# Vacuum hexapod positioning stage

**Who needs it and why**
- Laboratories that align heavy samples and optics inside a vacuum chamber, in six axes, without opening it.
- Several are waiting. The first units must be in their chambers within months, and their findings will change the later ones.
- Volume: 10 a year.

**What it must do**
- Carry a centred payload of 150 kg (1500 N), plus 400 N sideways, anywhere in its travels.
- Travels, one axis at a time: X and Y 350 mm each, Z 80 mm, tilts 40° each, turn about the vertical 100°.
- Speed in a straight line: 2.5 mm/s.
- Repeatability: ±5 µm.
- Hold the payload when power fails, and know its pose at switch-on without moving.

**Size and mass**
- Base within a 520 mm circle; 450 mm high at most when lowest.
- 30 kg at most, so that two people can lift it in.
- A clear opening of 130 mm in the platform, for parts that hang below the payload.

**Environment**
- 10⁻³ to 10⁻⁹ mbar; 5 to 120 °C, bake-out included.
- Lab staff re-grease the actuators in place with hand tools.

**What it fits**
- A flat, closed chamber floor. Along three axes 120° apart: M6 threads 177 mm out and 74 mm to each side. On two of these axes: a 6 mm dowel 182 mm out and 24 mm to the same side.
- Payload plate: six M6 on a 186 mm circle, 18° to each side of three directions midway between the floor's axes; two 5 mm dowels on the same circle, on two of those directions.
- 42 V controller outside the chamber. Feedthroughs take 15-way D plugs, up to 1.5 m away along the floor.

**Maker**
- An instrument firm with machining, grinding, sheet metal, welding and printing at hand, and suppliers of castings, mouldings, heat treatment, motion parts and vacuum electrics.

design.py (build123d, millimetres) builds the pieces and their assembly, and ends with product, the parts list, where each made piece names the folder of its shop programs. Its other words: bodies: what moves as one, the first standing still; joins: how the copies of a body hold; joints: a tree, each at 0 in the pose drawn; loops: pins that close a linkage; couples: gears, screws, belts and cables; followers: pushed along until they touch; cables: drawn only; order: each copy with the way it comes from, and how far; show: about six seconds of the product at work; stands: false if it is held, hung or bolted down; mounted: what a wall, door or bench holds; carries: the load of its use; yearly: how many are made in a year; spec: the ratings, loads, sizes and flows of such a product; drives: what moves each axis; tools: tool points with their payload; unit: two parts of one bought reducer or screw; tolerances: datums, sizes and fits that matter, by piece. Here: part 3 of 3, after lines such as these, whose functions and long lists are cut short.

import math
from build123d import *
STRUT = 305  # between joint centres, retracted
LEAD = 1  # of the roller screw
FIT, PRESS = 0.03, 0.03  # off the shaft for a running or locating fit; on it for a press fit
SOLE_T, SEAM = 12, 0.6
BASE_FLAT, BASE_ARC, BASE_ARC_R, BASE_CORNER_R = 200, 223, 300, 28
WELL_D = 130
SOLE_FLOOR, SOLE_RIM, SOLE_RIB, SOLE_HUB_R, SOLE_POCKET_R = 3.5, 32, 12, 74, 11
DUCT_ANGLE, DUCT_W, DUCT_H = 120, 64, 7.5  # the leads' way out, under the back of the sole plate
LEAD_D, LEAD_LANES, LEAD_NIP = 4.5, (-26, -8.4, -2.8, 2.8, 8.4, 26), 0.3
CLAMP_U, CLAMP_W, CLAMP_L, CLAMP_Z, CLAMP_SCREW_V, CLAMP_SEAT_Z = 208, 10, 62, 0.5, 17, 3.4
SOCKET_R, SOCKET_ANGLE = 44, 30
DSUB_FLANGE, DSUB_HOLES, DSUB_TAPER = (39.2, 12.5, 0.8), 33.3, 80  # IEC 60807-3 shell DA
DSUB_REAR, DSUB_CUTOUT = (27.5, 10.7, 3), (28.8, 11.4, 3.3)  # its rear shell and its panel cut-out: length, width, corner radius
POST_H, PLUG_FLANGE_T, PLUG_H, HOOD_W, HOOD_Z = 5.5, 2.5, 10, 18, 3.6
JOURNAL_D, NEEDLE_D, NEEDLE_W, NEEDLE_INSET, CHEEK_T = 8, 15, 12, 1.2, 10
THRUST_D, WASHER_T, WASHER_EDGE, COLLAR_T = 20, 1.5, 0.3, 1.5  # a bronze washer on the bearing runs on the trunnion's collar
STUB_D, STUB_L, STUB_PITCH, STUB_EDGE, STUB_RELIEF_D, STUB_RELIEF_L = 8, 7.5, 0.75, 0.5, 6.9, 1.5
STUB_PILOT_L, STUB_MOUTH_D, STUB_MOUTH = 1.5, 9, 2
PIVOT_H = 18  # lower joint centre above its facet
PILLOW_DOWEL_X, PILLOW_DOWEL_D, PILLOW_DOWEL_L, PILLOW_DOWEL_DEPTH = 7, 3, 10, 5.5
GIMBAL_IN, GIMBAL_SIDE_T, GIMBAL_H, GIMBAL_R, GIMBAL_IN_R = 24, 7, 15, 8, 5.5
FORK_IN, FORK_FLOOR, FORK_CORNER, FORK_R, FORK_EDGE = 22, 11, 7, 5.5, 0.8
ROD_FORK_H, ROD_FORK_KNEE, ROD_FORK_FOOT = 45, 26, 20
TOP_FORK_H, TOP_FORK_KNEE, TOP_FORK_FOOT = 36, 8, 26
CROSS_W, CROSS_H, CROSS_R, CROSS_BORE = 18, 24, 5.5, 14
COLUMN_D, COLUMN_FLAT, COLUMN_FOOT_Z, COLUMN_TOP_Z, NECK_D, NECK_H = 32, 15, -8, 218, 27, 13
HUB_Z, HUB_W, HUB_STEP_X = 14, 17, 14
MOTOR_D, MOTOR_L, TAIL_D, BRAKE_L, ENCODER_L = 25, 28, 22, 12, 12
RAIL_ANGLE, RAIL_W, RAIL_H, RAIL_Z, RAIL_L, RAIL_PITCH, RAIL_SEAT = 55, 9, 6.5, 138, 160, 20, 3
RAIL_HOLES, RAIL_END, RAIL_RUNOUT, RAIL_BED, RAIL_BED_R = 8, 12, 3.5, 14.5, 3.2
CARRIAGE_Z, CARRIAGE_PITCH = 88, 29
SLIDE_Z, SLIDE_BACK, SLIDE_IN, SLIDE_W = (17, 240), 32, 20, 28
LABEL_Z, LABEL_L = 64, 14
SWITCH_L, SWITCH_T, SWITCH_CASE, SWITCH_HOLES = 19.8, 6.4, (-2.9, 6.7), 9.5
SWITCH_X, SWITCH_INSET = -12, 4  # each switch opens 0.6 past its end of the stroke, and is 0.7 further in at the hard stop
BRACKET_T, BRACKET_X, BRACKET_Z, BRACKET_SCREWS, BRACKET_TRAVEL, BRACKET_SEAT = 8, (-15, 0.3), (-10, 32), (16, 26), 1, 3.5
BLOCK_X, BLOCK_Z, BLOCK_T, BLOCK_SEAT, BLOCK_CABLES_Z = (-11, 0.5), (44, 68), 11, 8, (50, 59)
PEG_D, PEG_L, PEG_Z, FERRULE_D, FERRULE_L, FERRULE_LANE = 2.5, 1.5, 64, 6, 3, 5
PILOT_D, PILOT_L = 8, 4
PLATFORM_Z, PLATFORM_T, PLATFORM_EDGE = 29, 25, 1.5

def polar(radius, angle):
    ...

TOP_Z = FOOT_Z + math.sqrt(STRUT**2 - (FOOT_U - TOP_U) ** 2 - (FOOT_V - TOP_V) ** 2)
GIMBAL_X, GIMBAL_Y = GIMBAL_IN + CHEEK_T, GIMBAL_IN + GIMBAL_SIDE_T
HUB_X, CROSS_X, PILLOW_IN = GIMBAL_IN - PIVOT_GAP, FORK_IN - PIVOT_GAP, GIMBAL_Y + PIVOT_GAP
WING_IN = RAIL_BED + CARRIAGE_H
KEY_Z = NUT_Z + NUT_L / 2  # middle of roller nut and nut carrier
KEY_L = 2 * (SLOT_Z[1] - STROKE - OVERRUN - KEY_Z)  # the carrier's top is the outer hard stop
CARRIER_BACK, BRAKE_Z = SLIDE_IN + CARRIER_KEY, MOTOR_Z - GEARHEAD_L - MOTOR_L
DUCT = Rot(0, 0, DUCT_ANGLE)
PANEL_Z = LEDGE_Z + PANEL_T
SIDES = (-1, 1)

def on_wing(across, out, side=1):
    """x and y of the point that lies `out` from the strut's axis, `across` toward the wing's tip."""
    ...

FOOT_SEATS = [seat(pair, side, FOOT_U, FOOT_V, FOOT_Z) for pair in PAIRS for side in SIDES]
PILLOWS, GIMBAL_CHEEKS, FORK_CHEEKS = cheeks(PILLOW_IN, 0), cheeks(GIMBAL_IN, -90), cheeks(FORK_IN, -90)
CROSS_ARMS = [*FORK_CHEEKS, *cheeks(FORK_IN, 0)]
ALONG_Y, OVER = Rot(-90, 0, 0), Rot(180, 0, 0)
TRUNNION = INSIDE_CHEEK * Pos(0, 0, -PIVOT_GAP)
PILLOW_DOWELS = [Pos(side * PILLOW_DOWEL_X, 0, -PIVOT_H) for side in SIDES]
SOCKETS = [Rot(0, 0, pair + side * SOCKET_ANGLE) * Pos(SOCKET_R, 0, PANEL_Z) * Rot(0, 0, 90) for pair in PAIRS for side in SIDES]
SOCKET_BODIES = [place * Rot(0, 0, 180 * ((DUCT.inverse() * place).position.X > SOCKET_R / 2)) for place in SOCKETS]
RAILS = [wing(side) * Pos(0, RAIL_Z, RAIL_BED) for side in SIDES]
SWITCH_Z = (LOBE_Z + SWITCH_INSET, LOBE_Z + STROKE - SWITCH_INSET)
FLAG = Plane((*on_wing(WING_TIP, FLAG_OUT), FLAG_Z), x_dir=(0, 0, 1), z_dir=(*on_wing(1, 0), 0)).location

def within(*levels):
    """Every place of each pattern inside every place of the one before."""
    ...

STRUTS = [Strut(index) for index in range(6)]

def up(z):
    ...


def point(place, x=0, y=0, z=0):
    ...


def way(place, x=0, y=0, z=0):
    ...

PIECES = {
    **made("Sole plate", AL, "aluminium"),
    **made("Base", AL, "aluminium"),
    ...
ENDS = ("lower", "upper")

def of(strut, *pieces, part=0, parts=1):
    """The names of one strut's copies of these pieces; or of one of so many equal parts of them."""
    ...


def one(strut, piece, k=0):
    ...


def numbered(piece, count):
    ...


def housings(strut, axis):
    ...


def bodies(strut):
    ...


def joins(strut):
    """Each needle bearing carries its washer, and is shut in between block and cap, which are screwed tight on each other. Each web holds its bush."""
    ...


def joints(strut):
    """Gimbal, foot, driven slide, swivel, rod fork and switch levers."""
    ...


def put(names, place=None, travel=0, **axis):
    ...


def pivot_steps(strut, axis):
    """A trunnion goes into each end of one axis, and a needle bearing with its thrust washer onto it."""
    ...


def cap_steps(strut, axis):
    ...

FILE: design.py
def strut_steps(strut):
    n, column = strut.number, strut.column

    def mine(*pieces, **share):
        return of(strut, *pieces, **share)

    def group(name, steps, place, travel, **axis):
        return [{"group": f"{name} {n}", "steps": steps}, put(f"@{name} {n}", place, travel, **axis)]

    def on_wings(*pieces):
        return [put(mine(piece, part=k, parts=2), column * rail, 12, z=1) for k, rail in enumerate(RAILS) for piece in pieces]

    return [
        put(mine("Column")),
        put(mine("Roller screw", "Roller nut"), column, 245, z=-1),
        *[put(one(strut, f"Thrust bearing {ring}"), column, 24, z=1) for ring in ("collar race", "cage", "fixed race")],
        *group("thrust cap", [put(mine("Thrust cap")), put(mine("Screw bush"), column, 18, z=1)], column, 18, z=1),
        put(mine("Thrust cap screw"), column, 20, z=1),
        *[put(one(strut, f"Thrust bearing {ring}", -1), column, 15, z=1) for ring in ("fixed race", "cage", "backing race")],
        put(mine("Thrust locknut"), column, 8, z=1),  # set to its preload, turned to the cap's key hole, and locked
        *group("drive", [
            put(mine("Gearhead", "Gearhead shaft", "Motor", "Brake", "Encoder")),
            put(mine("Motor flange"), column, 25, z=1),
            put(mine("Gearhead screw"), column, 25, z=1),
            put(mine("Coupling"), column, 12, z=1),
            put(one(strut, "Set screw", 0), column, 12, x=1),
        ], column, 80, z=-1),
        put(mine("Flange screw with lock washer"), column, 12, y=-1),
        put(one(strut, "Set screw", 1), column, 20, x=1),
        *pivot_steps(strut, 1),
        *group("gimbal", [put(mine("Gimbal ring")), *pivot_steps(strut, 0)], strut.gimbal, 50, z=-1),
        *cap_steps(strut, 1),
        put(mine("Terminal block"), column, 12, y=1),
        put(mine("Terminal block screw"), column, 24, y=1),
        *on_wings("Rail", "Rail screw"),
        *[put(mine("Carriage", part=k, parts=4), column, 175, z=1) for k in range(4)],
        put(mine("Nut carrier"), column, 12, x=1),
        *group("slide", [
            put(mine("Slide")),
            put(mine("Stop block"), column, 20, x=-1),
            put(mine("Stop screw"), column, 18, x=1),
        ], column, 40, x=1),
        *on_wings("Carriage screw"),
        *[put(mine(piece), column * FLAG, 12, z=1) for piece in ("Switch flag", "Flag screw")],
        put(mine("Switch bracket"), column, 24, x=-1),
        put(mine("Bracket screw"), column, 24, y=1),
        *[put(mine("Limit switch", "Limit switch lever", part=k, parts=2), column, 24, y=1) for k in (0, 1)],
        put(mine("Switch screw"), column, 24, y=1),
        put(mine("Carrier screw"), column, 26, x=1),  # tightened last at full stroke, where the screw centres the nut
        put(mine("Cover plate", "Type plate"), column, 5, x=1),
        put(mine("Plate screw"), column, 8, x=1),
        *group("head", [
            put(mine("Head")),
            put(mine("Swivel bush"), column, 12, z=1),
            *[put(one(strut, f"Swivel bearing {ring}"), column, 8, z=1) for ring in ("fixed race", "cage", "collar race")],
            put(mine("Swivel shaft"), column, 24, z=1),
            *[put(one(strut, f"Swivel bearing {ring}", -1), column, 24, z=-1) for ring in ("fixed race", "cage", "backing race")],
            *[put(mine(piece), column, 24, z=-1) for piece in ("Swivel locknut", "Swivel retainer", "Retainer screw")],
        ], column, 25, z=1),
        put(mine("Head screw"), column, 32, z=1),
        put(mine("Tongue screw"), column, 20, x=1),
        put(mine("Rod fork"), column, 10, z=1),
        put(mine("Rod fork screw"), column, 55, z=1),
        *group("cross", [
            put(mine("Cross")),
            *pivot_steps(strut, 2),
            *pivot_steps(strut, 3),
            put(mine("Platform fork"), strut.top, 20, z=1),
            *cap_steps(strut, 3),
        ], column, 20, z=1),
        *cap_steps(strut, 2),
    ]


def order():
    floor = Location()
    steps = [
        put("Sole plate-1"),
        put(numbered("Base dowel", 2), floor, 12, z=1),
        put("Base-1", floor, 20, z=1),
        put(numbered("Valley screw", 3), floor, 32, z=1),
        put(numbered("Base screw", 6), floor, 24, z=-1),
        *[put(numbered(piece, count), floor, 45, z=1) for piece, count in (
            ("Connector plate", 1), ("Connector plate screw", 3), ("Socket", 6), ("Jack post", 12),
        )],
        put("Lead clamp-1", floor, 12, z=-1),
        put(numbered("Lead clamp screw", 2), floor, 12, z=-1),
    ]
    for strut in STRUTS:
        steps += [put(of(strut, piece), strut.foot, 24, z=1) for piece in ("Pillow dowel", "Pillow block", "Pillow screw")]
    for strut in STRUTS:
        lift, out = [22 * value for value in way(strut.foot, z=1)], [120 * value for value in way(strut.foot, x=1)]
        steps += [
            {"group": f"strut {strut.number}", "steps": strut_steps(strut)},
            {"put": [f"@strut {strut.number}"], "path": [lift, [0, 0, 50]]},
            *[{"put": of(strut, piece, parts=4), "path": [lift, out]} for piece in ("Bearing cap", "Cap screw")],
        ]
    # Each strut leans in the assembly jig, which holds its top fork, until the platform is screwed on. The dowels are pushed in by hand.
    steps.append(put("Platform-1", floor, 30, z=1))
    for strut in STRUTS:
        steps += [put(of(strut, piece), strut.top, 32, z=1) for piece in ("Platform dowel", "Platform screw", "Dowel set screw")]
    return [*steps, put(numbered("Plug", 6), floor, 35, z=1), put(numbered("Plug screw", 12), floor, 35, z=1)]


def move(seconds, x=0, y=0, z=0, rx=0, ry=0, rz=0):
    """The six strokes that put the platform there; it turns about the middle of its top face."""
    pivot = up(TOP_Z + PLATFORM_Z + PLATFORM_T)
    shift = pivot * Pos(x, y, z) * Rot(rx, ry, rz) * pivot.inverse()
    strokes = {f"strut {s.number}": round(((shift * s.top).position - s.foot.position).length - STRUT, 2) for s in STRUTS}
    return {"move": strokes, "seconds": seconds}

# Supply, all from the controller outside the chamber, through one lead and one DA-15 socket for each strut:
#   42 V, 0.51 A rated, held to about 0.56 A by a fixed limit, set at 4 kN of measured force: the strut's own amplifier to the three phases of its motor; pins 1, 2 and 9, motor cable, motor leads.
#   24 V, 85 mA: the amplifier's brake output, which releases the brake only while the strut moves; pins 3 and 10, motor cable, brake leads.
#   1 mA: the controller's input for the temperature sensor in the motor; pins 4 and 11, motor cable, motor leads.
#   5 V, 50 mA: encoder supply on pins 5 and 12, BiSS clock and data on pins 6, 7, 13 and 14; signal cable, encoder leads.
#     The encoder commutates the motor, and counts turns without power: each strut's length is known at switch-on, with no homing.
#   5 V, 5 mA: both limit switches, normally closed, from pin 12 to the controller's limit inputs on pins 8 and 15; signal cable, switch leads.
#   The shells earth the braids and the frame. Each amplifier has its own fuse of 2 A, which terminals, plugs and 0.25 mm2 cores bear.
#   There is no board in the vacuum but the encoders' own.
#   An open switch halts all six motors, and lets its strut drive only away from it.
#   The stop button, a hot motor, a following error or a lost lead cuts all six amplifiers, and the brakes fall in.
def cables(strut):
    body, column = f"column {strut.number}", strut.column

    def at(x, y, z, *toward):
        return [body, point(column, x, y, z), way(column, *toward)]

    def from_motor(d, z, angle, x):
        """Sleeved in braid, it climbs through the gimbal ring in the step of the hub, where no swing can pinch it."""
        out, rise = polar(1, angle), polar(MOTOR_D / 2 + 9, angle)
        through = [at(*polar(d / 2, angle), z, *out, 0), at(*rise, z + 10, 0, 0, 1), at(*rise, HUB_Z, 0, 0, 1), at(x, COLUMN_FLAT + 2, BLOCK_Z[0], 0, 0, 1)]
        return {"d": 2, "finish": "stainless steel", "through": through}

    def from_switch(*through):
        return {"d": 2, "finish": "#c8641e plastic", "through": list(through)}

    def braid(z, lane):
        """Its arch is the slack for the whole swing of gimbal and foot. One strut of each pair reaches across the well, to the next pair's socket."""
        across = strut.number % 2
        socket = SOCKETS[(strut.number - 1 + 2 * across) % 6]
        start = at(BLOCK_X[0] - FERRULE_L, COLUMN_FLAT + BLOCK_T / 2, z, -1, 0, 0)
        crown, heading = ((lane - 14, 14 - lane, z + 55), (1, -0.6, -0.5)) if across else ((lane + 5, -14, z + 43), (-0.2, 0.9, -1))
        plug = ["base", point(socket, lane, 0, DSUB_FLANGE[2] + POST_H + PLUG_H + FERRULE_L), [0, 0, -1]]
        return {"d": 4, "finish": "#8d8b80 plastic", "through": [start, ["base", point(socket, *crown), way(socket, *heading)], plug]}

    y = COLUMN_FLAT + BRACKET_T + SWITCH_T / 2
    lower, upper = (z - SWITCH_L / 2 for z in SWITCH_Z)
    tucked = polar(COLUMN_D / 2 + 1.2, 128)  # against the column, where the lower bracket holds it
    return [
        from_motor(MOTOR_D, BRAKE_Z + 1, 148, -9),
        from_motor(TAIL_D, BRAKE_Z - BRAKE_L / 2, 136, -3),
        from_motor(TAIL_D, BRAKE_Z - BRAKE_L - 2, 142, -6),
        from_switch(
            at(SWITCH_X + 3, y - 1, upper, 0, -0.5, -1), at(*tucked, upper - 22, 0, 0, -1), at(*tucked, lower, 0, 0, -1),
            at(BLOCK_X[0] + 1.5, COLUMN_FLAT + 1.5, BLOCK_Z[1], 0.2, 0.6, -1),
        ),
        from_switch(at(SWITCH_X + 3, y - 1, lower, 0, 0, -1), at(SWITCH_X + 4, y - 2, BLOCK_Z[1], 0, 0, -1)),
        *[braid(z, side * FERRULE_LANE) for z, side in zip(BLOCK_CABLES_Z, SIDES)],
    ]


def leads():
    """From the sockets' hoods along the duct, and through the clamp. They run on for 2 m to the feedthroughs"""
    hoods = sorted(within(SOCKET_BODIES, Pos(0, DSUB_CUTOUT[1] / 2 - 1, HOOD_Z - PANEL_Z)), key=lambda hood: (DUCT.inverse() * hood).position.Y)
    along, z = way(DUCT, x=1), DUCT_H - (LEAD_D - LEAD_NIP) / 2
    runs = []
    for k, lane in zip((1, 0, 2, 3, 5, 4), LEAD_LANES):
        first = WELL_D / 2 + 5 if abs(lane) > CLAMP_SCREW_V else SOCKET_R / 2 + 5
        places = [(first, lane, HOOD_Z), (SOLE_HUB_R + 30, lane, DUCT_H - LEAD_D / 2), (CLAMP_U, lane, z), (BASE_ARC + 10, lane, z)]
        through = [["base", point(hoods[k]), way(hoods[k], y=1)], *[["base", point(DUCT, *place), along] for place in places]]
        runs.append({"d": LEAD_D, "finish": "#8d8b80 plastic", "through": through})
    return runs


def drawing(datum, faces=(), holes=(), band=0.02, zone=0.015):
    """Faces that set an end play or a key's fit, and dowel and pilot holes, are held closer than the rest."""
    places = [{"at": list(at), "place": band} for at in faces]
    positions = [{"at": point(place, z=-1), "d": d, "size": "H7", "position": zone} for d, place in holes]
    return {"general": "ISO 2768-fH", "datums": [list(datum)], "features": places + positions}


def both(x, y, z):
    return [(x, y, z), (-x, -y, z)]


def pilots(places):
    return [(STUB_MOUTH_D, place) for place in within(places, TRUNNION)]


def on_rails(across, z, out):
    return [(*on_wing(across, out, side), z) for side in SIDES]


BESIDE_SEAT = -NEEDLE_D + 4
TOLERANCES = {
    "Base": drawing((0, WELL_D, SOLE_T), holes=[(PILLOW_DOWEL_D, place) for place in within(FOOT_SEATS, PILLOWS, PILLOW_DOWELS)], zone=0.04),
    "Pillow block": drawing((0, 0, -PIVOT_H), [(0, -CHEEK_T / 2, -NEEDLE_D)], [(PILLOW_DOWEL_D, PILLOW_DOWELS[0] * OVER)]),
    "Thrust washer": drawing((THRUST_D / 2 - 1, 0, 0), [(THRUST_D / 2 - 1, 0, WASHER_T)], band=0.005),
    "Trunnion": drawing((THRUST_D / 2 - 1, 0, 0), [(THRUST_D / 2 - 1, 0, COLLAR_T)], band=0.005),
    "Gimbal ring": drawing((GIMBAL_X - 2, 0, -GIMBAL_H), [*both(0, GIMBAL_Y, -STUB_D), *both(GIMBAL_IN, 0, BESIDE_SEAT)], pilots(PILLOWS)),
    "Column": drawing(
        (0, COLUMN_FLAT, HUB_Z / 2),
        [*both(HUB_X, 0, STUB_D), *on_rails(0, RAIL_Z + RAIL_END, RAIL_BED), *on_rails(-(RAIL_W + FIT) / 2, RAIL_Z, RAIL_BED + 0.4)],
        pilots(GIMBAL_CHEEKS), zone=0.025,
    ),
    "Nut carrier": drawing((0, 0, 0), [(0, side * (KEY_L - FIT) / 2, -1) for side in SIDES], band=0.015),
    "Slide": drawing((SLIDE_IN, 0, LABEL_Z), [*[(SLIDE_IN + 0.5, 0, KEY_Z + side * KEY_L / 2) for side in SIDES], *on_rails(4, CARRIAGE_Z, WING_IN)]),
    "Rod fork": drawing((PILOT_D, 0, -ROD_FORK_H), both(FORK_IN, 0, BESIDE_SEAT)),
    "Cross": drawing((CROSS_W - 2, 0, -CROSS_H / 2), [*both(CROSS_X, 0, STUB_D), *both(0, CROSS_X, STUB_D)], pilots(CROSS_ARMS)),
    "Platform fork": drawing((0, 0, -TOP_FORK_H), both(FORK_IN, 0, BESIDE_SEAT)),
}

product = {
    "name": "Vacuum hexapod positioning stage",
    "yearly": 10,
    "pieces": PIECES,
    "bodies": {
        "base": ["Sole plate-1", "Base-1"],
        **{name: names for strut in STRUTS for name, names in bodies(strut).items()},
        "platform": ["Platform-1", *[
            name for strut in STRUTS for name in (*of(strut, "Platform fork", "Platform dowel", "Dowel set screw", "Platform screw"), *housings(strut, 3))
        ]],
    },
    "joins": [*[[name, "Sole plate-1", "press"] for name in numbered("Base dowel", 2)], *[join for strut in STRUTS for join in joins(strut)]],
    "joints": [joint for strut in STRUTS for joint in joints(strut)],
    "loops": [{"between": [f"cross {s.number}", "platform"], "at": point(pivot), "axis": way(s.top, y=1)} for s in STRUTS[1:] for pivot in s.pivots[6:]],
    "couples": [
        {"follows": f"screw {s.number}", "drive": f"strut {s.number}", "ratio": -360 / LEAD, "between": of(s, "Roller screw", "Roller nut"), "unit": True}
        for s in STRUTS
    ],
    # The motor gives 36.5 mN m an ampere, less 0.6 of drag; the gearhead 62 times that at 74%; the screw of 1 mm lead, with its thrust cage, 70%.
    # Rated: 0.51 A, 18 mN m, 0.83 N m at the screw, 3600 N; 9300 rpm are 2.5 mm/s. Peak: 1.45 A, 52 mN m, 2.4 N m, 10500 N, at 1.7 mm/s.
    # The amplifier's fixed limit holds the strut to 4000 N, so this peak comes only if the limit fails.
    # Gearhead, coupling, nut, thrust cages and needle bearings are rated for it. The brake gives 1.86 N m at the screw, against 1.67 from the peak.
    # The motor rests cold; a stroke at rated load warms it by 8 K, and 10 s at peak by 10 K.
    "drives": [{"joint": f"strut {s.number}", "by": of(s, "Motor", "Gearhead shaft"), "rated": 3600, "peak": 10500, "speed": 2.5, "brake": True} for s in STRUTS],
    "followers": [
        {"joint": f"{end} lever {s.number}", "between": [lever, one(s, "Switch flag")], "toward": 1}
        for s in STRUTS for end, lever in zip(ENDS, of(s, "Limit switch lever"))
    ],
    "stands": False,
    "mounted": ["Sole plate-1"],  # by six M6 from above, through base and sole plate: empty it stands, but the side load of 400 N would tip it
    # The load lies on the ring, with its middle over the aperture.
    "tools": [{"on": "Platform-1", "at": [0, 0, TOP_Z + PLATFORM_Z + PLATFORM_T], "payload_kg": 150}],
    "carries": [{"on": ["Platform-1"], "newtons": 1500}],
    "cables": [*[cable for strut in STRUTS for cable in cables(strut)], *leads()],
    "order": order(),
    "show": [
        move(1, z=80),
        move(1, x=175, z=20),
        move(1, y=-175, z=20),
        move(1, z=50, rx=20),
        move(0.8, z=50, ry=20),
        move(0.9, z=45, rz=50),
        move(0.9),
    ],
    "tolerances": TOLERANCES,
    "spec": {"grams": 24000, "volts": 42, "watts": 140, "celsius": [5, 120], "loads": [{"on": "Platform-1", "newtons": 400, "way": [1, 0, 0]}]},
}
